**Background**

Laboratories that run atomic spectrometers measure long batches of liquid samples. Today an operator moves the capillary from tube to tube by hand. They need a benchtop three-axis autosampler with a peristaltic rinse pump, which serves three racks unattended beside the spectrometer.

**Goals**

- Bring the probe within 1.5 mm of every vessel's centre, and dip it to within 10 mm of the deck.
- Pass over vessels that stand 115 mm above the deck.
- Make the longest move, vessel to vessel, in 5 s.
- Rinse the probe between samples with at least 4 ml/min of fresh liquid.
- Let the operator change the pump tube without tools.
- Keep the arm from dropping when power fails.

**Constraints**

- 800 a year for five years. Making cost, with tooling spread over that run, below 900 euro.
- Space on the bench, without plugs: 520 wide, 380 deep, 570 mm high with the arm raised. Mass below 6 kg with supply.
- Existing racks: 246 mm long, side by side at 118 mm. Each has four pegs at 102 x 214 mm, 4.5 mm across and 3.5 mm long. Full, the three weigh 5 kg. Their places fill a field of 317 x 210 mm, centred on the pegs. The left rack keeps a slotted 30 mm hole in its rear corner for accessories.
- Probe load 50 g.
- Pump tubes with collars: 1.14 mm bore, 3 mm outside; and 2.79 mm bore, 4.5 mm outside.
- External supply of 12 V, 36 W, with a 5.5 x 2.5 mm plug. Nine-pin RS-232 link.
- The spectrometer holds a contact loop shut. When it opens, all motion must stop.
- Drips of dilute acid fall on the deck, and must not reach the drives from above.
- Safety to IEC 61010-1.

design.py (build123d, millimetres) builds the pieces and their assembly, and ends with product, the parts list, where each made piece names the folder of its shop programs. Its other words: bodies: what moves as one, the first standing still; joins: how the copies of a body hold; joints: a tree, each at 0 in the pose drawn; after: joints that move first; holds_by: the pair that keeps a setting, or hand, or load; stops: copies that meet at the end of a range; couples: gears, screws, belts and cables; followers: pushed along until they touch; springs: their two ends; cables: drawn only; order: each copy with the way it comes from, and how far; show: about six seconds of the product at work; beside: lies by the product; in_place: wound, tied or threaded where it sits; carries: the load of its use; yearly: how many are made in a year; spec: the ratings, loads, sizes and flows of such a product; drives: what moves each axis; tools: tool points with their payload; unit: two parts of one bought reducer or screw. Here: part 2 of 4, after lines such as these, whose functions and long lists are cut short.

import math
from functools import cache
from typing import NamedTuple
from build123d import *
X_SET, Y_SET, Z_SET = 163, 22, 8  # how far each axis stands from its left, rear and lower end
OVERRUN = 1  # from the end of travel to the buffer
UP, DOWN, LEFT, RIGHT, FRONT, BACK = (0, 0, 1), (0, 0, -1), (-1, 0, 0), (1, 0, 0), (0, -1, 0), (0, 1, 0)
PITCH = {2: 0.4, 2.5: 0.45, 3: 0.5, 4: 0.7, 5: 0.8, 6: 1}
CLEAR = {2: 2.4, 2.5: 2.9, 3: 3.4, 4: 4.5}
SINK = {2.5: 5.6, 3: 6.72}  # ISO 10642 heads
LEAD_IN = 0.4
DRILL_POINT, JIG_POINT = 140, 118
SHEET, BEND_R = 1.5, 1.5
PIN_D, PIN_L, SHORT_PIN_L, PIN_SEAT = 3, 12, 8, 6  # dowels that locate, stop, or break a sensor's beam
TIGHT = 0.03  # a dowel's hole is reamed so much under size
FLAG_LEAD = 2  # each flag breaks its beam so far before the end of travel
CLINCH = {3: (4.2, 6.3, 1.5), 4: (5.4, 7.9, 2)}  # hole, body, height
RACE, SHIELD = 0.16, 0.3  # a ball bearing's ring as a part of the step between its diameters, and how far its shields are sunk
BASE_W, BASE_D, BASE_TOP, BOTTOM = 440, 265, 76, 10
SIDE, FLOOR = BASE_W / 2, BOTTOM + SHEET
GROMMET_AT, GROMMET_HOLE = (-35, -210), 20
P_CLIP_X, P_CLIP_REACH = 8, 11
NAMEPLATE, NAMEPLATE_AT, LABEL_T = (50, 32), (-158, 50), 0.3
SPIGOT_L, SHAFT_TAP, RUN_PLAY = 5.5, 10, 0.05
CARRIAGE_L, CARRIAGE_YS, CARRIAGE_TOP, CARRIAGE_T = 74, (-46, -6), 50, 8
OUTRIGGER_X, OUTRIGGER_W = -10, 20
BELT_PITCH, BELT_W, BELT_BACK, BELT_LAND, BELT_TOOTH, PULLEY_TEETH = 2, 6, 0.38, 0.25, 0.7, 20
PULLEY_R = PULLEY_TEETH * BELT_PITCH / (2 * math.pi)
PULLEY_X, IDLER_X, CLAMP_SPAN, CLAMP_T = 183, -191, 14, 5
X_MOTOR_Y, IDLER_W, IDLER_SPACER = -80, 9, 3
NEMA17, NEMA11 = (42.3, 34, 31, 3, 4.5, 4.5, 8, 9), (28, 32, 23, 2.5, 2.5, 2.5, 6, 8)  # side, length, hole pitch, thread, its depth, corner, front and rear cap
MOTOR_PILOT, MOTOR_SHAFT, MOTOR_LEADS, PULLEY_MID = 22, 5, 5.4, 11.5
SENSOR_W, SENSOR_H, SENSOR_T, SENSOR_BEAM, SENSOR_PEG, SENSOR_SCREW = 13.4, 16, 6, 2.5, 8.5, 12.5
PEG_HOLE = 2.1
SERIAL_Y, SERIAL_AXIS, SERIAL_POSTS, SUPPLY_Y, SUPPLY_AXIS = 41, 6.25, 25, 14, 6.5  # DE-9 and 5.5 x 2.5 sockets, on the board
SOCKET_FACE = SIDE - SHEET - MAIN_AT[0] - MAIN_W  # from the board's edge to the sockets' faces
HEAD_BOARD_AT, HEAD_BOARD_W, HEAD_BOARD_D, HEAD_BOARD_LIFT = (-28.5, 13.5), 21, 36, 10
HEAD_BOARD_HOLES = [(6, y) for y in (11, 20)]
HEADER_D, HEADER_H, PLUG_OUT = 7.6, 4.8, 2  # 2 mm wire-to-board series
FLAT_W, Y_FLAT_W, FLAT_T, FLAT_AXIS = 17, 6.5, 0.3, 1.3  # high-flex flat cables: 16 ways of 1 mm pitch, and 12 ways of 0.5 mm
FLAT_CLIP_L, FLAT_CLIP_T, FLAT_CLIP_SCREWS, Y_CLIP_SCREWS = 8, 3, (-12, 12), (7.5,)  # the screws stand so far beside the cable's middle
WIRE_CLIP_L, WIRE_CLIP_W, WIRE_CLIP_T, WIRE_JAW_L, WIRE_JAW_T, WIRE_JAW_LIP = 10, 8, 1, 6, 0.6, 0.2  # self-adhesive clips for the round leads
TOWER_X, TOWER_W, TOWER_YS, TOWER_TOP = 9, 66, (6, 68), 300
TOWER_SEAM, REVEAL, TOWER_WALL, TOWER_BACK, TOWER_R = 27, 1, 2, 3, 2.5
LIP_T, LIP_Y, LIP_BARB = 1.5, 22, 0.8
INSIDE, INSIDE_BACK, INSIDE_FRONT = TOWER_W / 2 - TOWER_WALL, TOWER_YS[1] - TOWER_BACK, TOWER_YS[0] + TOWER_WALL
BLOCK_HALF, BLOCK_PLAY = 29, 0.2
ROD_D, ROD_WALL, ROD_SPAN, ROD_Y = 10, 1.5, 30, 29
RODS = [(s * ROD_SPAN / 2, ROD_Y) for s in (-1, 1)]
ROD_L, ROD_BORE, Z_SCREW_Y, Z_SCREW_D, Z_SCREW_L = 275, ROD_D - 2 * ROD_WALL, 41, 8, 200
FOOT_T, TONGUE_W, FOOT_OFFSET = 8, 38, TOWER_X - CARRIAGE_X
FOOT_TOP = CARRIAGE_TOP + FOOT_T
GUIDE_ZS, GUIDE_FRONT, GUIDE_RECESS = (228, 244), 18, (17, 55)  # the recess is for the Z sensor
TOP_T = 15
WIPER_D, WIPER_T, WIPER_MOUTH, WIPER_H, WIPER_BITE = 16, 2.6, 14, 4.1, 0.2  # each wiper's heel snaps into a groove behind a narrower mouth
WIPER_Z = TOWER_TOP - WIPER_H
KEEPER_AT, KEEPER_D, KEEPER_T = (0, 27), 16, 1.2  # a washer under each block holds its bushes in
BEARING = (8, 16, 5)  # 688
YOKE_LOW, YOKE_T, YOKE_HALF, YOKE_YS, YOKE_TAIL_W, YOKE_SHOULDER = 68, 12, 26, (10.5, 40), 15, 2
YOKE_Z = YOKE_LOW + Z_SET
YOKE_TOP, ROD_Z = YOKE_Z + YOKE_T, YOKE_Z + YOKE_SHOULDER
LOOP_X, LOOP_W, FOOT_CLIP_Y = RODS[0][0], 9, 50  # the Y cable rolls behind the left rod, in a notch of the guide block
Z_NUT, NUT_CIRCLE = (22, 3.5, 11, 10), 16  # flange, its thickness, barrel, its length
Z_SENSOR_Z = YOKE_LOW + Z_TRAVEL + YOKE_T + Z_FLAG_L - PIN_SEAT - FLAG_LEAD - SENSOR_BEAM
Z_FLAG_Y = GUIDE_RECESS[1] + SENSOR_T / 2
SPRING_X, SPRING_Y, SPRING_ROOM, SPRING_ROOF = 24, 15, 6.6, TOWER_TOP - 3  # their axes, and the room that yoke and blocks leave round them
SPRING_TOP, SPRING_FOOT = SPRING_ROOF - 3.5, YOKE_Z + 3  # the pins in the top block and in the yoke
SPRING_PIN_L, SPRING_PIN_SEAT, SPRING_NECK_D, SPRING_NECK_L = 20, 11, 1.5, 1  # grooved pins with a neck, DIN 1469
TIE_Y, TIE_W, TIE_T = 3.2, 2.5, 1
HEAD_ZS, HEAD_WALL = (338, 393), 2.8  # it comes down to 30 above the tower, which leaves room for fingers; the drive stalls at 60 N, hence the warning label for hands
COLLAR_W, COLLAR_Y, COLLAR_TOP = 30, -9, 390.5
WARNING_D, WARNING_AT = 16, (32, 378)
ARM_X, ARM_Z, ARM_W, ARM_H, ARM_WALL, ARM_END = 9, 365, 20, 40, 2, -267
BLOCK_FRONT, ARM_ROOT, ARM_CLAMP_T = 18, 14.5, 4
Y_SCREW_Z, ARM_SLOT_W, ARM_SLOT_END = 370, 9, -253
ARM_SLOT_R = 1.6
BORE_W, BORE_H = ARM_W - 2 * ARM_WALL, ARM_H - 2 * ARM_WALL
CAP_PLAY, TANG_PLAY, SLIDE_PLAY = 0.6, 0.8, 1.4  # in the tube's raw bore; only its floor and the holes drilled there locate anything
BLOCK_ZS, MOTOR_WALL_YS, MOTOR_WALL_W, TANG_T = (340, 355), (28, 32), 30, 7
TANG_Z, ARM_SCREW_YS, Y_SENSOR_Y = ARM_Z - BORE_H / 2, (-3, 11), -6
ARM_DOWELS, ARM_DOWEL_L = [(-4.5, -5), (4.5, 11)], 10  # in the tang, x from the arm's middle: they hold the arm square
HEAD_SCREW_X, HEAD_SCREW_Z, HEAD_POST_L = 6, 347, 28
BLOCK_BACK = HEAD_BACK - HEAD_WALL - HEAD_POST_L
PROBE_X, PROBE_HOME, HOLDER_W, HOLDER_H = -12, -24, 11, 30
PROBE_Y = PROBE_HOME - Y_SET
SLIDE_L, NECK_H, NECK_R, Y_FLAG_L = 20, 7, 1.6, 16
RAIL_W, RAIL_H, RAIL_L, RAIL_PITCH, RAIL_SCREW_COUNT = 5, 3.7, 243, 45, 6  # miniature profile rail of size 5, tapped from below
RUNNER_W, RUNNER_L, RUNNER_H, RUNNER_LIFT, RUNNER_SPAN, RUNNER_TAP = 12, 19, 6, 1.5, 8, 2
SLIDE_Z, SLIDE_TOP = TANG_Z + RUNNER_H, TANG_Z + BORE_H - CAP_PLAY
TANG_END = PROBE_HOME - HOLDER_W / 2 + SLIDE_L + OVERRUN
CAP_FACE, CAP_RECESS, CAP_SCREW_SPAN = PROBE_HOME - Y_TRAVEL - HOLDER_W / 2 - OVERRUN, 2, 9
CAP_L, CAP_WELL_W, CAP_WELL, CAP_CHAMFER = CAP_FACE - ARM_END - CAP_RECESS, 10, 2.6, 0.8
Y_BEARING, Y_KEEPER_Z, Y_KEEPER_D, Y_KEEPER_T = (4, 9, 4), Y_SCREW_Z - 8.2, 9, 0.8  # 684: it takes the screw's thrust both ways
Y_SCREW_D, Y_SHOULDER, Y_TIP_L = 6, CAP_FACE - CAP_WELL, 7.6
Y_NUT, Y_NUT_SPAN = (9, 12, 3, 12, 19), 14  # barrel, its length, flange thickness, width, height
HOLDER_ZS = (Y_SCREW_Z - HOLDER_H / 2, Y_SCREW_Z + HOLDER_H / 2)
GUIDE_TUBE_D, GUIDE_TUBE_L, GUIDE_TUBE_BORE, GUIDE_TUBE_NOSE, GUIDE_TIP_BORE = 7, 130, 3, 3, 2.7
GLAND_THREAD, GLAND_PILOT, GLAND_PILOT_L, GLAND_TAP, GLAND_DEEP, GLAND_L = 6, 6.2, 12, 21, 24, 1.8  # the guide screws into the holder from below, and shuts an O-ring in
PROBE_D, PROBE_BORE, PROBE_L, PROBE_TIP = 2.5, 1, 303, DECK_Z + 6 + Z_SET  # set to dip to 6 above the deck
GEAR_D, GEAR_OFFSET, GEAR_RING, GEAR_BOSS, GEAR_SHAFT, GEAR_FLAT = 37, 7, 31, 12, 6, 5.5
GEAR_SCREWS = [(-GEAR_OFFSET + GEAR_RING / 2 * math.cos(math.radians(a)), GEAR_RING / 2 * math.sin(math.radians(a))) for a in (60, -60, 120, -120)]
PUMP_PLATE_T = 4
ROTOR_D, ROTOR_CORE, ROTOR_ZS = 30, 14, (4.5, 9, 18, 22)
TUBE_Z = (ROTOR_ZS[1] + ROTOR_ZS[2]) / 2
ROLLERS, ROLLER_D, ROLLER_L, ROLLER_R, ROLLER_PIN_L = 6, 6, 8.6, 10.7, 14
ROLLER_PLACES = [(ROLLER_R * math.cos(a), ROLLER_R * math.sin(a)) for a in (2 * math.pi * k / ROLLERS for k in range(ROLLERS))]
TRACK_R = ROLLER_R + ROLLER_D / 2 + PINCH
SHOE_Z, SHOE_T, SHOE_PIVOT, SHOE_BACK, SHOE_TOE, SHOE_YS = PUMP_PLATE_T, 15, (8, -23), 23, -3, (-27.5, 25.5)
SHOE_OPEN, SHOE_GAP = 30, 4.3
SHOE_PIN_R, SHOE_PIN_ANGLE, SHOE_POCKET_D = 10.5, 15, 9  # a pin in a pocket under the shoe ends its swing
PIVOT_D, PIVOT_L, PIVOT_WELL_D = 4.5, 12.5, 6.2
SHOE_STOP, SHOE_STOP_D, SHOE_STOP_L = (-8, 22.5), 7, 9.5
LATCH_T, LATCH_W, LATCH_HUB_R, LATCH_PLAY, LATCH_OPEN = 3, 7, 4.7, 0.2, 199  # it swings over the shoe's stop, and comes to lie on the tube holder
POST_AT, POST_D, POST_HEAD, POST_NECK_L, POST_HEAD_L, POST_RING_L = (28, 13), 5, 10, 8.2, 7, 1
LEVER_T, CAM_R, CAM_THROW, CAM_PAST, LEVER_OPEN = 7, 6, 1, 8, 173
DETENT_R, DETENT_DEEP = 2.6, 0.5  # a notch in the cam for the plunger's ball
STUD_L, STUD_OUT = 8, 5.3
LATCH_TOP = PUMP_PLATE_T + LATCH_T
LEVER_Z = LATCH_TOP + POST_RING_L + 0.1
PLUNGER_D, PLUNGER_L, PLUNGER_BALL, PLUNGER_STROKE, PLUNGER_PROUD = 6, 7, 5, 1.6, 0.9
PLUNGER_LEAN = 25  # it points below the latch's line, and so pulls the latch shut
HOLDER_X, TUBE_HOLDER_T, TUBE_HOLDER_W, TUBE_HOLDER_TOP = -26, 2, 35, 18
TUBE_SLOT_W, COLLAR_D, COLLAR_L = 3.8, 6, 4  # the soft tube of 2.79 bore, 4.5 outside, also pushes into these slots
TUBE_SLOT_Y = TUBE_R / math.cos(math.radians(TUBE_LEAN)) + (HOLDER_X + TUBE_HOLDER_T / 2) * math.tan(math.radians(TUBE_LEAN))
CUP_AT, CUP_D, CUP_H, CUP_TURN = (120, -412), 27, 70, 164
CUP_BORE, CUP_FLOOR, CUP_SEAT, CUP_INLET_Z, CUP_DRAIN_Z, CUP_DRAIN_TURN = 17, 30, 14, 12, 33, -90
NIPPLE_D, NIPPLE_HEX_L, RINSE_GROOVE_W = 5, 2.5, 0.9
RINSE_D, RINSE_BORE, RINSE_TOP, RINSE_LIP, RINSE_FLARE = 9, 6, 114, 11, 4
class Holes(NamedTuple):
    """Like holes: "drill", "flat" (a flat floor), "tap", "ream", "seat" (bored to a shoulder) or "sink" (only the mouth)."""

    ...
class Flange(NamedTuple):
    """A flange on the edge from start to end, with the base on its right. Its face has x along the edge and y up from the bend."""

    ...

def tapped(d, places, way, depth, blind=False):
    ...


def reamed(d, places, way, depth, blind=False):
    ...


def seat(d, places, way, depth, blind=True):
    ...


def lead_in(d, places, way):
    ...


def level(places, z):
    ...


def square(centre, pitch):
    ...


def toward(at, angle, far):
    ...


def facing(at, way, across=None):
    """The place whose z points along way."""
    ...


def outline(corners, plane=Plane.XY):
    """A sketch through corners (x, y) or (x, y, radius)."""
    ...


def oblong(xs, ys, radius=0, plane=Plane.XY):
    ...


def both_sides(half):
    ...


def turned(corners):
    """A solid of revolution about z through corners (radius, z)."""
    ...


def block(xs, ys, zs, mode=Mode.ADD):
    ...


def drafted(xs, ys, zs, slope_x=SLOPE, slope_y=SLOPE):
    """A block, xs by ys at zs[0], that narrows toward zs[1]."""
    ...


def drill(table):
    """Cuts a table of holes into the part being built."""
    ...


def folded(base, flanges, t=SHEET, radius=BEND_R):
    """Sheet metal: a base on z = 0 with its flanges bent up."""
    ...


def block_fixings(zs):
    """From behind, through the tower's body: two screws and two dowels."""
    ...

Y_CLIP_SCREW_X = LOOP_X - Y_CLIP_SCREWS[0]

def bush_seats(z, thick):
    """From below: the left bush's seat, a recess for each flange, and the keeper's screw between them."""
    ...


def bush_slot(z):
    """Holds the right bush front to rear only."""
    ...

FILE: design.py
def spring_rooms(z):
    """The two front corners, in which the balance springs hang."""
    near, rear = SPRING_X - SPRING_ROOM, SPRING_Y + SPRING_ROOM
    with BuildSketch(Plane.XY.offset(z)) as rooms:
        add(outline([(near, 0), (TOWER_W, 0), (TOWER_W, rear), (near, rear, SPRING_ROOM)]))
        mirror(about=Plane.YZ)
    return rooms.sketch


def spring_pin_holes(z):
    """A grooved pin holds in a plain drilled hole; the countersink also clears the start of the corner's radius."""
    return [Holes("drill", PIN_D, [(s * (SPRING_X - SPRING_ROOM + LEAD_IN), SPRING_Y, z)], (-s, 0, 0), SPRING_PIN_SEAT + LEAD_IN, True, PIN_D + 3 * LEAD_IN, JIG_POINT) for s in (-1, 1)]


GUIDE_BLOCK_HOLES = [
    *bush_seats(GUIDE_ZS[0], GUIDE_ZS[1] - GUIDE_ZS[0]),
    Holes("drill", BEARING[1] - 2, [(0, Z_SCREW_Y, GUIDE_ZS[0])], UP, GUIDE_ZS[1] - GUIDE_ZS[0]),
    seat(BEARING[1] - 0.06, [(0, Z_SCREW_Y, GUIDE_ZS[0])], UP, BEARING[2]),
    *block_fixings(GUIDE_ZS),
    tapped(3, [(0, GUIDE_RECESS[1], Z_SENSOR_Z + SENSOR_SCREW)], FRONT, 8),
    Holes("drill", PEG_HOLE, [(0, GUIDE_RECESS[1], Z_SENSOR_Z + SENSOR_PEG)], FRONT, 2.5, True),
]


@cache
def make_guide_block():
    (right, y), left, inner, front = GUIDE_RECESS, LOOP_X - LOOP_W / 2, LOOP_X + LOOP_W / 2, YOKE_YS[1] - 1
    notches = [(right, INSIDE_BACK), (right, y, 3.2), (inner, y, 1), (inner, front, 3.2), (left, front, 3.2), (left, INSIDE_BACK)]
    plan = [(-BLOCK_HALF, INSIDE_BACK, 1), (-BLOCK_HALF, GUIDE_FRONT, 2), (BLOCK_HALF, GUIDE_FRONT, 2), (BLOCK_HALF, INSIDE_BACK, 1), *notches]
    with BuildPart() as guide:
        extrude(outline(plan, Plane.XY.offset(GUIDE_ZS[0])), GUIDE_ZS[1] - GUIDE_ZS[0], dir=UP)
        extrude(bush_slot(GUIDE_ZS[0]), GUIDE_ZS[1] - GUIDE_ZS[0], dir=UP, mode=Mode.SUBTRACT)
        extrude(spring_rooms(GUIDE_ZS[0]), GUIDE_ZS[1] - GUIDE_ZS[0], dir=UP, mode=Mode.SUBTRACT)
        drill(GUIDE_BLOCK_HOLES)
    return guide.part


TOP_BLOCK_Z = TOWER_TOP - TOP_T
TOP_BLOCK_HOLES = [
    *bush_seats(TOP_BLOCK_Z, TOP_T),
    Holes("flat", WIPER_MOUTH, level(RODS, TOWER_TOP), DOWN, WIPER_H, mouth=WIPER_MOUTH + 2 * LEAD_IN),
    *spring_pin_holes(SPRING_TOP),
    *block_fixings((TOP_BLOCK_Z, TOWER_TOP)),
]


@cache
def make_top_block():
    """Closes the tower; its notches pass the body's lips, and the balance springs hang under its front corners."""
    out, a, b = INSIDE - BLOCK_PLAY, LIP_Y - 3, TOWER_SEAM + REVEAL + 5
    plan = both_sides([(out, INSIDE_FRONT + BLOCK_PLAY, 1), (out, a), (BLOCK_HALF, a + 2, 3.2), (BLOCK_HALF, b - 2, 3.2), (out, b), (out, INSIDE_BACK, 1)])
    with BuildPart() as top:
        extrude(outline(plan, Plane.XY.offset(TOP_BLOCK_Z)), TOP_T, dir=UP)
        extrude(bush_slot(TOP_BLOCK_Z), TOP_T, dir=UP, mode=Mode.SUBTRACT)
        extrude(spring_rooms(TOP_BLOCK_Z), SPRING_ROOF - TOP_BLOCK_Z, dir=UP, mode=Mode.SUBTRACT)
        drill(TOP_BLOCK_HOLES)
        with Locations(*level(RODS, WIPER_Z + WIPER_T / 2)):
            Cylinder(WIPER_D / 2, WIPER_T, mode=Mode.SUBTRACT)
    return top.part


@cache
def make_lift_rod():
    """A tube: the left one passes the Y cable."""
    r, bore = (ROD_D - RUN_PLAY) / 2, ROD_BORE / 2
    return turned([(bore, 0), (r - LEAD_IN, 0), (r, LEAD_IN), (r, ROD_L - LEAD_IN), (r - LEAD_IN, ROD_L), (bore, ROD_L)])


NUT_SCREWS = [(0, Z_SCREW_Y + s * NUT_CIRCLE / 2) for s in (-1, 1)]
YOKE_SET_Z = YOKE_TOP - (YOKE_T - YOKE_SHOULDER) / 2
SET_DEPTH = YOKE_HALF - ROD_SPAN / 2 - ROD_D / 2 + 1
YOKE_HOLES = [
    Holes("drill", ROD_BORE, level(RODS, YOKE_TOP), DOWN, YOKE_T),
    lead_in(ROD_BORE, level(RODS, YOKE_Z), UP),
    seat(ROD_D, level(RODS, YOKE_TOP), DOWN, YOKE_T - YOKE_SHOULDER),
    tapped(3, [(Y_CLIP_SCREW_X, YOKE_YS[1], YOKE_Z + YOKE_T / 2)], FRONT, 6, True),
    reamed(PIN_D - TIGHT, [(0, Z_FLAG_Y, YOKE_TOP)], DOWN, PIN_SEAT, True),
    Holes("flat", 8.5, [(*KEEPER_AT, YOKE_TOP)], DOWN, 2.5),
    Holes("drill", Z_NUT[2] + 0.2, [(0, Z_SCREW_Y, YOKE_Z)], UP, YOKE_T, mouth=Z_NUT[2] + 0.8),
    tapped(3, level(NUT_SCREWS, YOKE_Z), UP, 7.3, True),
    *[tapped(4, [(s * YOKE_HALF, ROD_Y, YOKE_SET_Z)], (-s, 0, 0), SET_DEPTH) for s in (-1, 1)],
    *spring_pin_holes(SPRING_FOOT),
]


@cache
def make_yoke():
    (front, rear), tail = YOKE_YS, YOKE_TAIL_W / 2
    plan = both_sides([(YOKE_HALF, front), (YOKE_HALF, rear, 1), (tail, rear, 3.2), (tail, Z_FLAG_Y + 4, 4)])
    with BuildPart() as yoke:
        extrude(outline(plan, Plane.XY.offset(YOKE_Z)), YOKE_T, dir=UP)
        extrude(spring_rooms(YOKE_Z), YOKE_T, dir=UP, mode=Mode.SUBTRACT)
        drill(YOKE_HOLES)
    return yoke.part


# ================================================================ head and arm
Y_MOTOR_SCREWS = square((ARM_X, Y_SCREW_Z), NEMA11[2])
HEAD_SET_Z = BLOCK_ZS[0] + 4.5
HEAD_BOARD_POSTS = [(HEAD_BOARD_AT[0] + x, HEAD_BOARD_AT[1] + y, BLOCK_ZS[1]) for x, y in HEAD_BOARD_HOLES]
HEAD_BLOCK_HOLES = [
    Holes("drill", ROD_BORE, [(*RODS[0], BLOCK_ZS[0])], UP, BLOCK_ZS[1] - BLOCK_ZS[0]),
    lead_in(ROD_BORE, [(*RODS[0], BLOCK_ZS[1])], DOWN),
    tapped(3, HEAD_BOARD_POSTS, DOWN, 7, True),
    seat(ROD_D, level(RODS, BLOCK_ZS[0]), UP, ROD_Z + ROD_L - BLOCK_ZS[0]),
    tapped(3, [(ARM_X, y, TANG_Z) for y in (*ARM_SCREW_YS, Y_SENSOR_Y + SENSOR_SCREW)], UP, TANG_T),
    reamed(PIN_D - TIGHT, [(ARM_X + x, y, TANG_Z) for x, y in ARM_DOWELS], UP, TANG_T),
    Holes("drill", PEG_HOLE, [(ARM_X, Y_SENSOR_Y + SENSOR_PEG, TANG_Z)], UP, TANG_T),
    seat(MOTOR_PILOT + 0.1, [(ARM_X, MOTOR_WALL_YS[1], Y_SCREW_Z)], FRONT, MOTOR_WALL_YS[1] - MOTOR_WALL_YS[0], False),
    Holes("drill", CLEAR[2.5], [(x, MOTOR_WALL_YS[1], z) for x, z in Y_MOTOR_SCREWS], FRONT, MOTOR_WALL_YS[1] - MOTOR_WALL_YS[0]),
    tapped(3, [(s * HEAD_SCREW_X, BLOCK_BACK, HEAD_SCREW_Z) for s in (-1, 1)], FRONT, 7, True),
    *[tapped(4, [(s * YOKE_HALF, ROD_Y, HEAD_SET_Z)], (-s, 0, 0), SET_DEPTH) for s in (-1, 1)],
]


@cache
def make_head_block():
    """Clamps both rods, carries the Y motor on a wall, and the arm on a tang."""
    wide, root = (BORE_W - TANG_PLAY) / 2, 3.2
    tang = both_sides([(wide - 1, TANG_END), (wide, TANG_END + 1), (wide, BLOCK_FRONT, root), (wide + root + 1, BLOCK_FRONT), (wide + root + 1, BLOCK_FRONT + 1)])
    with BuildPart() as head:
        extrude(oblong((-YOKE_HALF, YOKE_HALF), (BLOCK_FRONT, BLOCK_BACK), 2, Plane.XY.offset(BLOCK_ZS[0])), BLOCK_ZS[1] - BLOCK_ZS[0], dir=UP)
        extrude(outline(tang, Plane((ARM_X, 0, TANG_Z))), TANG_T, dir=UP)
        block((ARM_X - MOTOR_WALL_W / 2, ARM_X + MOTOR_WALL_W / 2), MOTOR_WALL_YS, (BLOCK_ZS[1], Y_SCREW_Z + MOTOR_WALL_W / 2))
        drill(HEAD_BLOCK_HOLES)
    return head.part


HEAD_COVER_HOLES = [Holes("drill", CLEAR[3], [(s * HEAD_SCREW_X, TOWER_YS[1], HEAD_SCREW_Z) for s in (-1, 1)], FRONT, HEAD_WALL + 1)]


def head_shape(inset=0):
    """The head's outer body, or with inset the room in it: a box, and a collar round the arm."""
    with BuildPart() as box:
        add(drafted((-TOWER_W / 2 + inset, TOWER_W / 2 - inset), (TOWER_YS[0] + inset, TOWER_YS[1] - inset), (HEAD_ZS[0], HEAD_ZS[1] - inset)))
        fillet(box.edges().filter_by(lambda e: e.center().Z > HEAD_ZS[0] + 1), 0.8 if inset else 1.5)
    with BuildPart() as collar:
        add(drafted((ARM_X - COLLAR_W / 2 + inset, ARM_X + COLLAR_W / 2 - inset), (COLLAR_Y - inset, ROD_Y), (HEAD_ZS[0], COLLAR_TOP - inset)))
        fillet(collar.edges().group_by(Axis.Z)[-1].filter_by(Axis.Y), 0.8 if inset else 1.5)
    return box.part + collar.part


@cache
def make_head_cover():
    with BuildPart() as cover:
        add(head_shape())
        add(head_shape(HEAD_WALL), mode=Mode.SUBTRACT)
        drill(HEAD_COVER_HOLES)
    return cover.part


RAIL_Y, ARM_BOTTOM = (CAP_FACE + TANG_END) / 2, ARM_Z - ARM_H / 2
RAIL_HOLES = [RAIL_PITCH * (k - (RAIL_SCREW_COUNT - 1) / 2) for k in range(RAIL_SCREW_COUNT)]
RAIL_SCREWS = [(ARM_X, RAIL_Y + y) for y in RAIL_HOLES]
CAP_SCREWS = [(ARM_X + s * CAP_SCREW_SPAN / 2, CAP_FACE - CAP_L / 2) for s in (-1, 1)]
ARM_HOLES = [
    Holes("drill", CLEAR[3], [(ARM_X, y, ARM_BOTTOM) for y in ARM_SCREW_YS], UP, ARM_WALL),
    Holes("ream", PIN_D + 0.03, [(ARM_X + x, y, ARM_BOTTOM) for x, y in ARM_DOWELS], UP, ARM_WALL),
    Holes("drill", CLEAR[2.5], level(RAIL_SCREWS + CAP_SCREWS, ARM_BOTTOM), UP, ARM_WALL, mouth=SINK[2.5]),
]


def arm_slot():
    low, high = Y_SCREW_Z - ARM_SLOT_W / 2, Y_SCREW_Z + ARM_SLOT_W / 2
    return outline([(ARM_ROOT + ARM_SLOT_W, low), (ARM_SLOT_END, low, ARM_SLOT_R), (ARM_SLOT_END, high, ARM_SLOT_R), (ARM_ROOT + ARM_SLOT_W, high)], Plane.YZ.offset(ARM_X - ARM_W / 2))


@cache
def make_arm():
    with BuildPart() as arm:
        with BuildSketch(Plane.XZ.offset(-ARM_ROOT)):
            with Locations((ARM_X, ARM_Z)):
                Rectangle(ARM_W, ARM_H)
                Rectangle(BORE_W, BORE_H, mode=Mode.SUBTRACT)
        extrude(amount=ARM_ROOT - ARM_END)
        extrude(arm_slot(), ARM_WALL, dir=RIGHT, mode=Mode.SUBTRACT)
        drill(ARM_HOLES)
    return arm.part


ARM_SCREWS = [(0, y, 0) for y in ARM_SCREW_YS]
ARM_CLAMP_HOLES = [Holes("drill", CLEAR[3], ARM_SCREWS + level(ARM_DOWELS, 0), UP, ARM_CLAMP_T)]


def arm_clamp_blank():
    return oblong((-ARM_W / 2, ARM_W / 2), (TANG_END, ARM_ROOT), 1)


@cache
def make_arm_clamp():
    """Lies under the arm's side walls and clamps its floor to the tang; it clears the ends of the two dowels."""
    with BuildPart() as clamp:
        extrude(arm_clamp_blank(), ARM_CLAMP_T, dir=UP)
        drill(ARM_CLAMP_HOLES)
    return clamp.part


def in_arm(y, play, low):
    """A section that clears the arm's bore at both sides and above."""
    w = (BORE_W - play) / 2
    return oblong((ARM_X - w, ARM_X + w), (low, SLIDE_TOP), 1, Plane.XZ.offset(-y))


def cap_well():
    """Sinks the bearing's keeper below the face that stops the carriage."""
    with BuildSketch(Plane.XZ.offset(-CAP_FACE)) as well:
        with Locations((ARM_X, (Y_SCREW_Z + Y_KEEPER_Z) / 2)):
            SlotCenterToCenter(Y_SCREW_Z - Y_KEEPER_Z, CAP_WELL_W, rotation=90)
    return well.sketch


ARM_CAP_HOLES = [
    Holes("flat", Y_BEARING[1] - 1.4, [(ARM_X, Y_SHOULDER, Y_SCREW_Z)], FRONT, Y_TIP_L + 0.6),
    Holes("seat", Y_BEARING[1] - 0.05, [(ARM_X, Y_SHOULDER, Y_SCREW_Z)], FRONT, Y_BEARING[2], True),
    tapped(3, [(ARM_X, Y_SHOULDER, Y_KEEPER_Z)], FRONT, 6, True),
    tapped(2.5, level(CAP_SCREWS, TANG_Z), UP, 9, True),
]


@cache
def make_arm_cap():
    with BuildPart() as cap:
        extrude(in_arm(CAP_FACE, CAP_PLAY, TANG_Z), CAP_L, dir=FRONT)
        chamfer(cap.edges().group_by(Axis.Y)[0], CAP_CHAMFER)
        extrude(cap_well(), CAP_WELL, dir=FRONT, mode=Mode.SUBTRACT)
        drill(ARM_CAP_HOLES)
    return cap.part


SLIDE_FRONT = PROBE_Y - HOLDER_W / 2
SLIDE_REAR, RUNNER_Y = SLIDE_FRONT + SLIDE_L, SLIDE_FRONT + SLIDE_L / 2
Y_FLAG_Z = TANG_Z + TANG_T + SENSOR_T / 2
Y_FLAG_OUT = Y_SENSOR_Y + SENSOR_BEAM + FLAG_LEAD - SLIDE_REAR - Y_SET
NECK_L = HOLDER_W + 0.3
Y_NUT_SCREWS = [(ARM_X, SLIDE_REAR, Y_SCREW_Z + s * Y_NUT_SPAN / 2) for s in (-1, 1)]
RUNNER_SCREWS, RUNNER_SCREW_Z = [(ARM_X + s * RUNNER_SPAN / 2, RUNNER_Y) for s in (-1, 1)], SLIDE_Z + 6.5
GLAND_AT = (PROBE_X, PROBE_Y, HOLDER_ZS[0])
PROBE_CARRIAGE_HOLES = [
    Holes("drill", Y_NUT[0] + 0.3, [(ARM_X, SLIDE_REAR, Y_SCREW_Z)], FRONT, SLIDE_L, mouth=Y_NUT[0] + 0.9),
    Holes("drill", 1.8, Y_NUT_SCREWS, FRONT, 8, True),
    tapped(3, [(ARM_X, SLIDE_REAR, Y_FLAG_Z)], FRONT, Y_FLAG_L - Y_FLAG_OUT + 1, True),
    Holes("flat", 4.2, level(RUNNER_SCREWS, SLIDE_TOP), DOWN, SLIDE_TOP - RUNNER_SCREW_Z),
    Holes("drill", CLEAR[2], level(RUNNER_SCREWS, SLIDE_Z), UP, RUNNER_SCREW_Z - SLIDE_Z),
    Holes("drill", GLAND_PILOT, [GLAND_AT], UP, GLAND_PILOT_L, True),
    Holes("tap", GLAND_THREAD, [GLAND_AT], UP, GLAND_TAP, True),
    Holes("flat", GLAND_THREAD - PITCH[GLAND_THREAD], [GLAND_AT], UP, GLAND_DEEP),  # squeezes the O-ring by 17%: it holds the probe with 3 to 4 N
    Holes("drill", PROBE_D + 0.1, [(PROBE_X, PROBE_Y, HOLDER_ZS[1])], DOWN, HOLDER_H - GLAND_DEEP, mouth=PROBE_D + 1),
]


@cache
def make_probe_carriage():
    """A block on the rail's runner, a neck through the arm's slot, and the holder of the probe guide."""
    w, h, side = HOLDER_W / 2, HOLDER_H / 2, ARM_X - (BORE_W - SLIDE_PLAY) / 2
    half = [(ARM_X, NECK_H), (side, NECK_H), (side, NECK_H / 2, NECK_R), (PROBE_X + w, NECK_H / 2, NECK_R), (PROBE_X + w, h, 1), (PROBE_X - w, h, 1)]
    with BuildPart() as carriage:
        extrude(in_arm(SLIDE_FRONT, SLIDE_PLAY, SLIDE_Z), SLIDE_L, dir=BACK)
        holder = [(x, Y_SCREW_Z + z, *r) for x, z, *r in half] + [(x, Y_SCREW_Z - z, *r) for x, z, *r in half[::-1]]
        extrude(outline(holder, Plane.XZ.offset(-SLIDE_FRONT)), HOLDER_W, dir=BACK)
        drill(PROBE_CARRIAGE_HOLES)
    return carriage.part


GUIDE_THREAD_ZS = (GLAND_TAP - 1.5, GLAND_PILOT_L)


def guide_spigot():
    """From its nose, which closes the O-ring's room, down to its shoulder on z = 0."""
    r, pilot, nose, top = GLAND_THREAD / 2, (GLAND_PILOT - RUN_PLAY) / 2, (GLAND_THREAD - 1.3) / 2, GLAND_DEEP - GLAND_L
    start, end = GUIDE_THREAD_ZS
    return [(nose - 0.2, top), (nose, top - 0.2), (nose, start + r - nose), (r, start), (r, end - 1.5), (pilot, end - 1.8), (pilot, 0), (GUIDE_TUBE_D / 2, 0)]


GUIDE_TIP = [((GUIDE_TUBE_D - GUIDE_TUBE_NOSE) / 2, -GUIDE_TUBE_L), (GUIDE_TUBE_D / 2, GUIDE_TUBE_NOSE - GUIDE_TUBE_L)]


@cache
def make_probe_guide():
    """Cut from natural PP tube, which keeps its bore and its outside; only the lower end is warmed and closed on a pin, to steady the probe."""
    bore, tip = GUIDE_TUBE_BORE / 2, GUIDE_TIP_BORE / 2
    return turned([(bore, GLAND_DEEP - GLAND_L), *guide_spigot(), *GUIDE_TIP[::-1], (tip, -GUIDE_TUBE_L), (tip, GUIDE_TUBE_NOSE - GUIDE_TUBE_L), (bore, GUIDE_TUBE_NOSE + 1 - GUIDE_TUBE_L)])


# ================================================================ pump
def pump_plate_blank():
    low, high = SHOE_YS
    return outline([(-21, -17, 3), (SHOE_TOE, low, 5), (SHOE_BACK, low, 7), (SHOE_BACK, high + 1, 2), (-13, high + 1, 3), (-21, 17, 3)])


SHOE_PIN = toward(SHOE_PIVOT, SHOE_PIN_ANGLE, SHOE_PIN_R)
PUMP_PLATE_HOLES = [
    Holes("drill", GEAR_BOSS + 0.3, [(0, 0, 0)], UP, PUMP_PLATE_T, mouth=GEAR_BOSS + 1),
    Holes("drill", CLEAR[3], level(GEAR_SCREWS[:2], PUMP_PLATE_T), DOWN, PUMP_PLATE_T, mouth=SINK[3]),
    Holes("drill", CLEAR[3], level(GEAR_SCREWS[2:], PUMP_PLATE_T), DOWN, PUMP_PLATE_T),
    tapped(3, level([SHOE_STOP, SHOE_PIVOT], PUMP_PLATE_T), DOWN, PUMP_PLATE_T),
    reamed(PIN_D - TIGHT, [(*SHOE_PIN, PUMP_PLATE_T)], DOWN, PUMP_PLATE_T),
]


@cache
def make_pump_plate():
    with BuildPart() as plate:
        extrude(pump_plate_blank(), PUMP_PLATE_T, dir=UP)
        drill(PUMP_PLATE_HOLES)
    return plate.part


ROTOR_PIN_TOP = ROTOR_ZS[2] + 1.5
ROTOR_HOLES = [
    reamed(GEAR_SHAFT, [(0, 0, ROTOR_ZS[0])], UP, 13.5, True),
    reamed(PIN_D - TIGHT, level(ROLLER_PLACES, ROTOR_ZS[0]), UP, ROTOR_PIN_TOP - ROTOR_ZS[0], True),
    Holes("tap", 3, [(0, ROTOR_CORE / 2, TUBE_Z)], FRONT, (ROTOR_CORE - GEAR_SHAFT) / 2 + 0.5),
]


@cache
def make_pump_rotor():
    r, core, (a, b, c, d) = ROTOR_D / 2, ROTOR_CORE / 2, ROTOR_ZS
    with BuildPart() as rotor:
        add(turned([(0, a), (r - LEAD_IN, a), (r, a + LEAD_IN), (r, b), (core, b), (core, c), (r, c), (r, d - LEAD_IN), (r - LEAD_IN, d), (0, d)]))
        drill(ROTOR_HOLES)
    return rotor.part


ROLLER_BORE = PIN_D + 0.1


@cache
def make_pump_roller():
    r = ROLLER_D / 2
    return turned([(ROLLER_BORE / 2, 0), (r, 0), (r, ROLLER_L - 0.3), (r - 0.3, ROLLER_L), (ROLLER_BORE / 2, ROLLER_L)])


LATCH_ANGLE = math.degrees(math.atan2(POST_AT[1] - SHOE_STOP[1], POST_AT[0] - SHOE_STOP[0]))
LATCH_L = math.dist(SHOE_STOP, POST_AT)
LATCH_HOLES = [Holes("drill", PIVOT_D + 0.1, [(0, 0, LATCH_T)], DOWN, LATCH_T, mouth=PIVOT_D + 0.5), tapped(3, [(LATCH_L, 0, LATCH_T)], DOWN, LATCH_T)]


def latch_link_blank():
    with BuildSketch() as blank:
        Circle(LATCH_HUB_R)
        Rectangle(LATCH_L, LATCH_W, align=(Align.MIN, Align.CENTER))
        with Locations((LATCH_L, 0)):
            Circle(POST_HEAD / 2)
        fillet(blank.vertices().filter_by(lambda v: abs(abs(v.Y) - LATCH_W / 2) < 0.01), 1.5)
    return blank.sketch


@cache
def make_latch_link():
    """Carries the lever's post. It turns on the shoe's stop, behind the shoe, and swings the lever out of the shoe's way."""
    with BuildPart() as link:
        extrude(latch_link_blank(), LATCH_T, dir=UP)
        drill(LATCH_HOLES)
    return link.part


SHOE_TOP, SHOE_STEP_Z, PIVOT_TOP = SHOE_Z + SHOE_T, LATCH_TOP + LATCH_PLAY, PUMP_PLATE_T + PIVOT_L
PLUNGER_WAY = (*toward((0, 0), -PLUNGER_LEAN, 1), 0)
PLUNGER_AT = (*toward(POST_AT, 180 - PLUNGER_LEAN, CAM_R + CAM_THROW - DETENT_DEEP + PLUNGER_PROUD), LEVER_Z + LEVER_T / 2)
SHOE_POCKET = toward(toward(SHOE_PIVOT, SHOE_PIN_ANGLE + SHOE_OPEN, SHOE_PIN_R), SHOE_PIN_ANGLE + SHOE_OPEN / 2 - 90, (SHOE_POCKET_D - PIN_D) / 2)
SHOE_HOLES = [
    Holes("drill", PIVOT_D + 0.1, [(*SHOE_PIVOT, SHOE_Z)], UP, SHOE_T, mouth=PIVOT_D + 1),
    Holes("flat", SHOE_POCKET_D, [(*SHOE_POCKET, SHOE_Z)], UP, SHORT_PIN_L - PUMP_PLATE_T + 0.5),
    Holes("flat", PIVOT_WELL_D, [(*SHOE_PIVOT, SHOE_TOP)], DOWN, SHOE_TOP - PIVOT_TOP + 0.1),
    Holes("drill", PLUNGER_D - 0.1, [PLUNGER_AT], tuple(-Vector(PLUNGER_WAY)), PLUNGER_L, True, PLUNGER_D + LEAD_IN, JIG_POINT),
]

@cache
def make_pump_shoe():
    """Its brow overhangs the shut cam, and the latch rests on a step of its underside. With the latch up it swings open, and the tube is changed without a tool."""
    (low, high), heel = SHOE_YS, SHOE_STOP[0] + SHOE_STOP_D / 2 + 0.3
    throat, brow = toward(PLUNGER_AT, 270 - PLUNGER_LEAN, 7), toward(PLUNGER_AT, 90 - PLUNGER_LEAN, (SHOE_BACK - PLUNGER_AT[0]) / math.sin(math.radians(PLUNGER_LEAN)))
    plan = [(SHOE_TOE, low, 0.8), (SHOE_BACK, low, 7), (SHOE_BACK, 3, 3), (*throat, 3.2), brow, (SHOE_BACK, high, 1), (heel, high, 1), (heel, 0), (SHOE_TOE, 0)]
    rotor_when_open = Vector(SHOE_PIVOT) - Vector(SHOE_PIVOT).rotate(Axis.Z, SHOE_OPEN)
    step = [toward(toward(SHOE_STOP, LATCH_ANGLE - 90, LATCH_W / 2), LATCH_ANGLE, far) for far in (22, LATCH_L)]
    with BuildPart() as shoe:
        with BuildSketch(Plane.XY.offset(SHOE_Z)) as track:
            add(outline(plan))
            Circle(TRACK_R, mode=Mode.SUBTRACT)
            with Locations(rotor_when_open):
                Circle(ROTOR_D / 2 + SHOE_GAP, mode=Mode.SUBTRACT)
            fillet(track.vertices().filter_by(lambda v: abs(math.hypot(v.X, v.Y) - TRACK_R) < 0.01), 1.5)
        extrude(amount=SHOE_T)
        extrude(outline([(0, 0), *step, (step[1][0], high), (heel, high), (heel, 0)], Plane.XY.offset(SHOE_Z)), SHOE_STEP_Z - SHOE_Z, dir=UP, mode=Mode.SUBTRACT)
        drill(SHOE_HOLES)
    return shoe.part


CAM_AT = toward(POST_AT, 180 - PLUNGER_LEAN + CAM_PAST, CAM_THROW)
LEVER_HOLES = [reamed(POST_D, [(*POST_AT, LEVER_Z + LEVER_T)], DOWN, LEVER_T)]


@cache
def make_pump_lever():
    """An eccentric that presses the shoe's plunger. Shut, it stands past centre with the ball in its notch, its shoulder on the shoe, and its tab 8 above it."""
    (x, y), shoulder = POST_AT, SHOE_BACK + 0.1
    with BuildPart() as lever:
        with BuildSketch(Plane.XY.offset(LEVER_Z)) as plan:
            add(outline([(x + 3.5, y), (x + 6.5, y + 10, 10), (x + 3, y + 23, 2), (shoulder, y + 12, 1.5), (shoulder, y + 10, 0.8), (x - 2, y + 9), (x - 2, y)]))
            with Locations(CAM_AT):
                Circle(CAM_R)
            fillet([plan.vertices().sort_by_distance(at)[0] for at in ((x - 2, y + 9, 0), (x - 2, y + 6, 0), (x + 5, y + 3, 0))], 1.6)
            with Locations(toward(PLUNGER_AT, -PLUNGER_LEAN, PLUNGER_PROUD - DETENT_R)):
                Circle(DETENT_R, mode=Mode.SUBTRACT)
        extrude(amount=LEVER_T, dir=UP)
        drill(LEVER_HOLES)
    return lever.part


POST_HOLES = [tapped(3, [(0, 0, 0)], UP, 6.5, True), Holes("drill", 2, [(0, -POST_HEAD / 2, POST_NECK_L + POST_HEAD_L / 2)], BACK, 6, True)]  # for its stud, and for a tommy bar


def lever_post_profile():
    r, head, top = (POST_D - RUN_PLAY) / 2, POST_HEAD / 2, POST_NECK_L + POST_HEAD_L
    return [(0, 0), (r - 0.3, 0), (r, 0.3), (r, POST_NECK_L), (head - LEAD_IN, POST_NECK_L), (head, POST_NECK_L + LEAD_IN), (head, top), (0, top)]


@cache
def make_lever_post():
    with BuildPart() as post:
        add(turned(lever_post_profile()))
        drill(POST_HOLES)
    return post.part


def tube_holder_sheet():
    """Its foot lies on the pump plate, z = 0. The tube's collars hook behind its two slots."""
    knee, half = 2 * TUBE_HOLDER_T, TUBE_HOLDER_W / 2
    x, top, low = HOLDER_X + knee, TUBE_HOLDER_TOP - PUMP_PLATE_T - knee, TUBE_Z - PUMP_PLATE_T - knee
    with BuildSketch() as foot:
        add(outline([(x, -half), (-10, -half, 2), (-10, half, 2), (x, half)]))
        Circle(ROTOR_D / 2 + 0.8, mode=Mode.SUBTRACT)
        with Locations(*GEAR_SCREWS[2:]):
            Circle(CLEAR[3] / 2, mode=Mode.SUBTRACT)
    with BuildSketch() as wall:
        add(outline([(0, 0), (2 * half, 0), (2 * half, top, 2), (0, top, 2)]))
        with Locations(*[(half + s * TUBE_SLOT_Y, top) for s in (-1, 1)]):
            SlotCenterToCenter(2 * (top - low), TUBE_SLOT_W, rotation=90, mode=Mode.SUBTRACT)
    return foot.sketch, [Flange((x, -half), (x, half), 90, wall.sketch)]


@cache
def make_tube_holder():
    return folded(*tube_holder_sheet(), TUBE_HOLDER_T, TUBE_HOLDER_T)


# ================================================================ rinse cup: liquid rises in the tube, spills over and drains from the cup
DRAIN_WAY = Vector(RIGHT).rotate(Axis.Z, CUP_DRAIN_TURN)
CUP_HOLES = [
    Holes("flat", CUP_BORE, [(0, 0, CUP_H)], DOWN, CUP_H - CUP_FLOOR),
    Holes("drill", RINSE_BORE, [(0, 0, CUP_FLOOR)], DOWN, CUP_FLOOR - CUP_INLET_Z + 3, True),
    Holes("ream", RINSE_D, [(0, 0, CUP_FLOOR)], DOWN, CUP_SEAT, True),
    tapped(NIPPLE_D, [(CUP_D / 2, 0, CUP_INLET_Z)], LEFT, (CUP_D - RINSE_BORE) / 2 + 1.5),
    tapped(NIPPLE_D, [tuple(DRAIN_WAY * (CUP_D / 2) + Vector(0, 0, CUP_DRAIN_Z))], tuple(-DRAIN_WAY), (CUP_D - CUP_BORE) / 2 + 0.5),
]


@cache
def make_rinse_cup():
    r = CUP_D / 2
    with BuildPart() as cup:
        add(turned([(0, 0), (r, 0), (r, CUP_H - LEAD_IN), (r - LEAD_IN, CUP_H), (0, CUP_H)]))
        drill(CUP_HOLES)
    return cup.part


def rinse_tube_profile():
    r, bore, low = (RINSE_D + 0.08) / 2, RINSE_BORE / 2, CUP_FLOOR - CUP_SEAT
    return [(bore, low), (r - LEAD_IN, low), (r, low + LEAD_IN), (r, RINSE_TOP - RINSE_FLARE), (RINSE_LIP / 2, RINSE_TOP - 1), (RINSE_LIP / 2, RINSE_TOP), (bore + 1.5, RINSE_TOP), (bore, RINSE_TOP - 1.5)]


RINSE_GROOVE_D, RINSE_GROOVE_ZS = RINSE_D - 0.5, [CUP_FLOOR - z for z in (4, 2)]


@cache
def make_rinse_tube():
    """Its plain foot holds it square in the cup's seat; above that, two grooves leave rings that bite."""
    with BuildPart() as tube:
        add(turned(rinse_tube_profile()))
        add([Pos(0, 0, z) * sleeve(RINSE_GROOVE_D, RINSE_LIP, RINSE_GROOVE_W) for z in RINSE_GROOVE_ZS], mode=Mode.SUBTRACT)
    return tube.part


# ================================================================ standard parts
HEADS = {"ISO10642": {d: (across, 0) for d, across in SINK.items()}, "ISO4762": {2: (3.8, 2), 2.5: (4.5, 2.5), 3: (5.5, 3), 4: (7, 4)}, "ISO7380": {3: (5.7, 1.65), 4: (7.6, 2.2)}, "ISO7045": {3: (5.6, 2.4)}, "TAPPING": {2.2: (4.2, 1.83)}}


def hex_socket(across, top, depth):
    extrude(Pos(0, 0, top) * hexagon(across), depth, dir=DOWN, mode=Mode.SUBTRACT)


def hexagon(across):
    with BuildSketch() as sketch:
        RegularPolygon(across / 2, 6, major_radius=False)
    return sketch.sketch


def sleeve(bore, outside, length):
    return turned([(bore / 2, 0), (outside / 2, 0), (outside / 2, length), (bore / 2, length)])


@cache
def make_screw(name):
    """A screw by its standard and size, such as "ISO4762 M3x12"."""
    standard, size = name.split()
    d, length = (float(v) for v in size.lstrip("M").split("x"))
    tip = [(d / 2, 0.8 * d - length), (0.1 * d, -length), (0, -length)] if standard == "TAPPING" else [(d / 2, 0.12 * d - length), (0.38 * d, -length), (0, -length)]
    across, high = HEADS.get(standard, {}).get(d, (d, 0))
    r = across / 2
    head = {
        "ISO4762": [(0, high), (0.9 * r, high), (r, 0.9 * high), (r, 0), (d / 2, 0)],
        "ISO7380": [(0, high), (0.55 * r, high, 1), (r, 0.3 * high, 0.5), (r, 0), (d / 2, 0)],
        "ISO10642": [(0, 0), (r, 0), (d / 2, d / 2 - r)],
        "ISO4026": [(0, 0), (d / 2, 0)],
    }.get(standard, [(0, high), (r, high, 0.55 * high), (r, 0), (d / 2, 0)])
    with BuildPart() as screw:
        add(turned(head + tip))
        if standard in ("ISO7045", "TAPPING"):
            with Locations((0, 0, high)):
                Box(d, 0.25 * d, high, mode=Mode.SUBTRACT)
                Box(0.25 * d, d, high, mode=Mode.SUBTRACT)
        else:
            hex_socket({"ISO4762": {2: 1.5, 2.5: 2, 3: 2.5, 4: 3}, "ISO4026": {3: 1.5, 4: 2}}.get(standard, {2.5: 1.5, 3: 2, 4: 2.5})[d], high, 0.45 * d)
    return screw.part


@cache
def make_dowel(length):
    r = PIN_D / 2
    return turned([(0, 0), (r - 0.3, 0), (r, 0.3), (r, length - 0.3), (r - 0.3, length), (0, length)])


@cache
def make_stud():
    return turned([(0, 0), (1.15, 0), (1.5, -0.35), (1.5, 0.35 - STUD_L), (1.15, -STUD_L), (0, -STUD_L)])


@cache
def make_spring_pin():
    """The spring's hook lies in its neck, on z = 0; the three rolled grooves are left out"""
    r, neck, flank, tip = PIN_D / 2, SPRING_NECK_D / 2, SPRING_NECK_L / 2, -SPRING_ROOM - SPRING_PIN_SEAT
    top = tip + SPRING_PIN_L
    return turned([(0, tip), (r - 0.3, tip), (r, tip + 0.3), (r, -flank), (neck, -flank, 0.4), (neck, flank, 0.4), (r, flank), (r, top, 0.5), (0, top)])


@cache
def make_nut():
    with BuildPart() as nut:
        extrude(hexagon(5.5), 2.4, dir=UP)
        Cylinder(1.5, 5, mode=Mode.SUBTRACT)
    return nut.part


@cache
def make_clinch_nut(d):
    hole, body, high = CLINCH[d]
    return turned([(d / 2, -0.9), (hole / 2, -0.9), (hole / 2, 0), (body / 2, 0), (body / 2, high), (d / 2, high)])


@cache
def make_ring(bore, outside, length):
    """Washers, spacers, standoffs and buffers."""
    return sleeve(bore, outside, length)


@cache
def make_wiper():
    """Its heel stands on z = 0, clear of the rod. Only the thin lip touches, and is drawn as it is moulded, smaller than the rod."""
    heel, root, edge = WIPER_D / 2, ROD_D / 2 + 0.6, ROD_D / 2 - WIPER_BITE
    return turned([(root, 0), (heel, 0), (heel, WIPER_T), (root + 0.5, WIPER_T), (edge + 0.3, WIPER_H), (edge, WIPER_H - 0.2), (root, WIPER_T - 0.4)])


@cache
def make_inner_ring(bore, outside, width):
    return sleeve(bore, bore + 2 * RACE * (outside - bore), width)


@cache
def make_outer_ring(bore, outside, width):
    """One body with its balls and its two sunk shields"""
    r, wall = outside / 2, RACE * (outside - bore)
    shield = bore / 2 + wall + 0.05
    return turned([(r - wall, 0), (r, 0), (r, width), (r - wall, width), (r - wall, width - SHIELD), (shield, width - SHIELD), (shield, SHIELD), (r - wall, SHIELD)])


@cache
def make_bush(bore, outside, length, flange, thick):
    """Dry polymer bush; the flange seats on z = 0."""
    end = thick - length
    return turned([(bore / 2, end), (outside / 2 - 0.3, end), (outside / 2, end + 0.6), (outside / 2, 0), (flange / 2, 0), (flange / 2, thick), (bore / 2 + 0.3, thick), (bore / 2, thick - 0.3)])


@cache
def make_hex_post(d, across, length, stud=0):
    """Tapped at the top; tapped at the foot too, or with a stud there."""
    with BuildPart() as post:
        extrude(hexagon(across), length, dir=UP)
        if stud:
            Cylinder(d / 2, stud, align=(Align.CENTER, Align.CENTER, Align.MAX))
        with Locations(*[(0, 0, z) for z in (length, 0)[: 1 if stud else 2]]):
            Cylinder(d / 2, 2 * min(2.5 * d, length - 1), mode=Mode.SUBTRACT)
    return post.part


@cache
def make_rubber_foot():
    return turned([(2.15, 0), (10, 0), (8.5, -BOTTOM, 1.1), (4.5, -BOTTOM), (4.5, -2.8), (2.15, -2.8)])


@cache
def make_bumper():
    return turned([(0, 0), (4, 0), (3.4, YOKE_LOW - OVERRUN - FOOT_TOP), (0, YOKE_LOW - OVERRUN - FOOT_TOP)])


@cache
def make_grommet():
    r = GROMMET_HOLE / 2
    return turned([(7.5, -2, 0.4), (r - 0.3, -2), (r + 1, -0.5), (r + 1, 0), (r, 0), (r, SHEET), (12.5, SHEET), (12.5, SHEET + 2, 0.8), (7.5, SHEET + 2, 0.4)])


HOST_D, P_CLIP_T = 5.5, 1.2
HOST_Z = FLOOR + P_CLIP_T + HOST_D / 2


@cache
def make_p_clip():
    """The lead runs along x; the screw stands at +y."""
    with BuildPart() as clip:
        with BuildSketch(Plane.YZ):
            with Locations((0, HOST_Z - FLOOR)):
                Circle(HOST_D / 2 + P_CLIP_T)
            Rectangle(P_CLIP_REACH + 5, 2 * P_CLIP_T, align=Align.MIN)
            with Locations((0, HOST_Z - FLOOR)):
                Circle(HOST_D / 2, mode=Mode.SUBTRACT)
        extrude(amount=5, both=True)
        with Locations((0, P_CLIP_REACH)):
            Cylinder(2.2, 10, mode=Mode.SUBTRACT)
    return clip.part


@cache
def make_flat_clip(width, holes):
    """The cable runs along x, and is pressed on z = 0 by the clip's rubber lining."""
    with BuildPart() as clip:
        extrude(oblong((-FLAT_CLIP_L / 2, FLAT_CLIP_L / 2), (min(holes[0] - 3.2, -width / 2 - 0.8), holes[-1] + 3.2), 0.5), FLAT_CLIP_T, dir=UP)
        Box(FLAT_CLIP_L, width + 0.2, 2 * FLAT_T, mode=Mode.SUBTRACT)
        drill([Holes("drill", CLEAR[3], [(0, y, 0) for y in holes], UP, FLAT_CLIP_T)])
    return clip.part


@cache
def make_wire_clip(d):
    """Sticks on z = 0. The lead runs along x, and is pushed in between two jaws."""
    axis, mouth = WIRE_CLIP_T + d / 2, d / 2 - WIRE_JAW_LIP
    with BuildPart() as clip:
        extrude(oblong((-WIRE_CLIP_L / 2, WIRE_CLIP_L / 2), (-WIRE_CLIP_W / 2, WIRE_CLIP_W / 2), 1), WIRE_CLIP_T, dir=UP)
        with BuildSketch(Plane.YZ):
            with Locations((0, axis)):
                Rectangle(d + 2 * WIRE_JAW_T, d)
                Circle(d / 2, mode=Mode.SUBTRACT)
                Rectangle(2 * mouth, d, mode=Mode.SUBTRACT)
            with Locations((0, WIRE_CLIP_T + d)):
                RegularPolygon(d / 2, 4, mode=Mode.SUBTRACT)
        extrude(amount=WIRE_JAW_L / 2, both=True)
    return clip.part


@cache
def make_cable_tie():
    """Round the foot's tongue, the Y cable on it and the Z leads in its grooves; its head lies underneath."""
    half = TONGUE_W / 2
    with BuildPart() as tie:
        with BuildSketch(Plane.XZ):
            inside = outline([(-half, CARRIAGE_TOP), (half, CARRIAGE_TOP), (half, FOOT_TOP), (-half, FOOT_TOP + FLAT_T)])
            add(inside)
            offset(amount=TIE_T)
            add(inside, mode=Mode.SUBTRACT)
        extrude(amount=TIE_W / 2, both=True)
        with Locations((-half / 2, 0, CARRIAGE_TOP)):
            Box(5, 4.7, 3.6 + TIE_T, align=(Align.CENTER, Align.CENTER, Align.MAX))
    return tie.part


@cache
def make_nameplate():
    with BuildPart() as plate:
        extrude(oblong((-NAMEPLATE[0] / 2, NAMEPLATE[0] / 2), (-NAMEPLATE[1] / 2, NAMEPLATE[1] / 2), 0.5), LABEL_T, dir=UP)
    return plate.part


@cache
def make_warning_label():
    return turned([(0, 0), (WARNING_D / 2, 0), (WARNING_D / 2, LABEL_T), (0, LABEL_T)])


def motor_slice(size, top, length):
    side, corner = size[0] / 2, size[5]
    plan = both_sides([(side - corner, -side), (side, corner - side), (side, side - corner), (side - corner, side)])
    return Solid.extrude(outline(plan, Plane.XY.offset(top)).face(), (0, 0, -length))


@cache
def make_motor_caps(size, shaft_d):
    """NEMA flange on z = 0; the leads leave at -y."""
    side, length, pitch, thread, deep, _, front, rear = size
    with BuildPart() as caps:
        add([motor_slice(size, 0, front), motor_slice(size, rear - length, rear)])
        Cylinder(MOTOR_PILOT / 2, 4)
        with Locations((0, 0, 2)):
            Hole(shaft_d / 2 + 0.1, front + 1)
        with Locations(*square((0, 0), pitch)):
            Hole(thread / 2, deep)
        with Locations((0, -side / 2, MOTOR_LEADS - length)):
            Box(6.3, 4, 2.7, mode=Mode.SUBTRACT)
    return caps.part


@cache
def make_motor_stator(size):
    with BuildPart() as stator:
        add(motor_slice(size, -size[6], size[1] - size[6] - size[7]))
    return stator.part


@cache
def make_motor_shaft(d, inside, length, flat=0):
    with BuildPart() as part:
        add(turned([(0, -inside), (d / 2, -inside), (d / 2, length - 0.4), (d / 2 - 0.4, length), (0, length)]))
        if flat:
            block((-d, d), (d / 2 - 0.5, d), (length - flat, length), Mode.SUBTRACT)
    return part.part


def toothed_rim(low, high):
    """20 grooves for a 2 mm round-tooth belt."""
    r = PULLEY_R - BELT_LAND
    with BuildSketch(Plane.XY.offset(low)) as rim:
        Circle(r)
        with PolarLocations(r, PULLEY_TEETH):
            Polygon((-0.75, -0.45), (0.2, -0.75), (0.2, 0.75), (-0.75, 0.45), align=None, mode=Mode.SUBTRACT)
    return Solid.extrude(rim.sketch.face(), (0, 0, high - low))


@cache
def make_pulley():
    with BuildPart() as pulley:
        add([sleeve(0, 16, 8), toothed_rim(8, 15), Pos(0, 0, 15) * sleeve(0, 16, 1)])
        drill([Holes("drill", MOTOR_SHAFT, [(0, 0, 0)], UP, 16), Holes("drill", 3, [(8, 0, 3.5)], LEFT, 8), Holes("drill", 3, [(0, 8, 3.5)], FRONT, 8)])
    return pulley.part


@cache
def make_idler_wheel():
    with BuildPart() as wheel:
        add([Pos(0, 0, 0.2) * sleeve(0, 18, 0.8), toothed_rim(1, IDLER_W - 1), Pos(0, 0, IDLER_W - 1) * sleeve(0, 18, 0.8)])
        drill([Holes("drill", 6.1, [(0, 0, 0)], UP, IDLER_W)])
    return wheel.part


BELT_RUN = PULLEY_X - IDLER_X


def on_belt(s, out):
    """The point s along the loop from the top of the idler, and out from the pitch line."""
    lap = BELT_RUN + math.pi * PULLEY_R
    back, s = divmod(s % (2 * lap), lap)
    turn = max(s - BELT_RUN, 0) / PULLEY_R
    x, y = min(s, BELT_RUN) + (PULLEY_R + out) * math.sin(turn), (PULLEY_R + out) * math.cos(turn)
    return (BELT_RUN - x, -y) if back else (x, y)


@cache
def make_belt():
    tooth = [(-0.62, 0), (-0.35, BELT_TOOTH), (0.35, BELT_TOOTH), (0.62, 0)]
    inside = [on_belt(k * BELT_PITCH + along, -BELT_LAND - deep) for k in range(2 * BELT_RUN // BELT_PITCH + PULLEY_TEETH) for along, deep in tooth]
    with BuildSketch() as back:
        with Locations((BELT_RUN / 2, 0)):
            SlotCenterToCenter(BELT_RUN, 2 * (PULLEY_R + BELT_BACK))
    with BuildPart() as belt:
        extrude(Face(back.sketch.face().outer_wire(), [Wire.make_polygon(inside)]), BELT_W, dir=UP)
    return belt.part


@cache
def make_belt_clamp():
    """Its top lies under the outrigger; its ribs stand between the belt's teeth."""
    with BuildPart() as clamp:
        extrude(oblong((-OUTRIGGER_W / 2, OUTRIGGER_W / 2), (-11, 11), 2), CLAMP_T, dir=DOWN)
        block((-OUTRIGGER_W, OUTRIGGER_W), (-BELT_W / 2 - 0.2, BELT_W / 2 + 0.2), (-BELT_BACK - BELT_LAND - BELT_TOOTH, 0), Mode.SUBTRACT)
        with Locations((0, 0, -BELT_BACK - BELT_LAND + 0.05)):
            with GridLocations(BELT_PITCH, 0, OUTRIGGER_W // BELT_PITCH, 1):
                Box(0.7, BELT_W + 0.4, 1, align=(Align.CENTER, Align.CENTER, Align.MAX))
        drill([Holes("drill", 3, [(0, s * CLAMP_SPAN / 2, 0) for s in (-1, 1)], DOWN, CLAMP_T)])
    return clamp.part


@cache
def make_sensor():
    """Slotted light barrier: its slot opens at y = 0, and it lies on z = 0 with one peg and one screw."""
    w = SENSOR_W / 2
    with BuildPart() as sensor:
        extrude(outline(both_sides([(w, SENSOR_H, 1), (w, 0), (3, 0), (3, 6.5)])), SENSOR_T, dir=UP)
        with Locations((0, SENSOR_PEG)):
            Cylinder(1, 3)
        drill([Holes("drill", 3.2, [(0, SENSOR_SCREW, 0)], UP, SENSOR_T)])
    return sensor.part


def header_width(ways):
    return 2 * ways + 1.9


@cache
def make_header(ways):
    """Side entry, mouth toward +y, with a slot for the plug's key."""
    w = header_width(ways) / 2
    with BuildPart() as header:
        block((-w, w), (-HEADER_D, 0), (0, HEADER_H))
        block((0.6 - w, w - 0.6), (-5, 0), (0.8, HEADER_H - 0.6), Mode.SUBTRACT)
        block((-0.8, 0.8), (-4, 0), (1, HEADER_H), Mode.SUBTRACT)
    return header.part


@cache
def make_plug(ways):
    w = header_width(ways) / 2
    with BuildPart() as plug:
        block((0.58 - w, w - 0.58), (-5, PLUG_OUT), (0.8, HEADER_H - 0.6))
        block((-0.7, 0.7), (-3.8, PLUG_OUT), (1, HEADER_H))
        block((-w, w), (PLUG_OUT - 0.8, PLUG_OUT), (0.8, HEADER_H))
    return plug.part


@cache
def make_flat_socket(width):
    with BuildPart() as socket:
        block((-width / 2 - 2, width / 2 + 2), (-6, 0), (0, 2 * FLAT_AXIS))
        block((-width / 2, width / 2), (-3, 0), (FLAT_AXIS - 0.5, FLAT_AXIS + 0.5), Mode.SUBTRACT)
    return socket.part


def d_shell(plane, less=0):
    return outline(both_sides([(7.3 - less, less - 4, 2), (8.7 - less, 4 - less, 2)]), plane)


@cache
def make_serial_socket():
    """DE-9, right angle, mouth toward +y."""
    face = Plane((0, SOCKET_FACE, SERIAL_AXIS), x_dir=LEFT, z_dir=BACK)
    with BuildPart() as socket:
        block((-15.4, 15.4), (-12, SOCKET_FACE), (0, 2 * SERIAL_AXIS))
        extrude(d_shell(face), 6)
        drill([Holes("drill", 3, [(s * SERIAL_POSTS / 2, SOCKET_FACE, SERIAL_AXIS) for s in (-1, 1)], FRONT, 6)])
        with Locations(face.offset(6)):
            with Locations(*[(2.77 * (k - (n - 1) / 2), y) for n, y in ((5, 1.42), (4, -1.42)) for k in range(n)]):
                Hole(0.55, 4)
    return socket.part


@cache
def make_supply_socket():
    """Barrel socket 5.5 x 2.5, mouth toward +y."""
    with BuildPart() as socket:
        block((-4.5, 4.5), (SOCKET_FACE - 14.5, SOCKET_FACE), (0, 11))
        add(facing((0, SOCKET_FACE, SUPPLY_AXIS), FRONT) * sleeve(2.45, 6.4, 9.5), mode=Mode.SUBTRACT)
    return socket.part
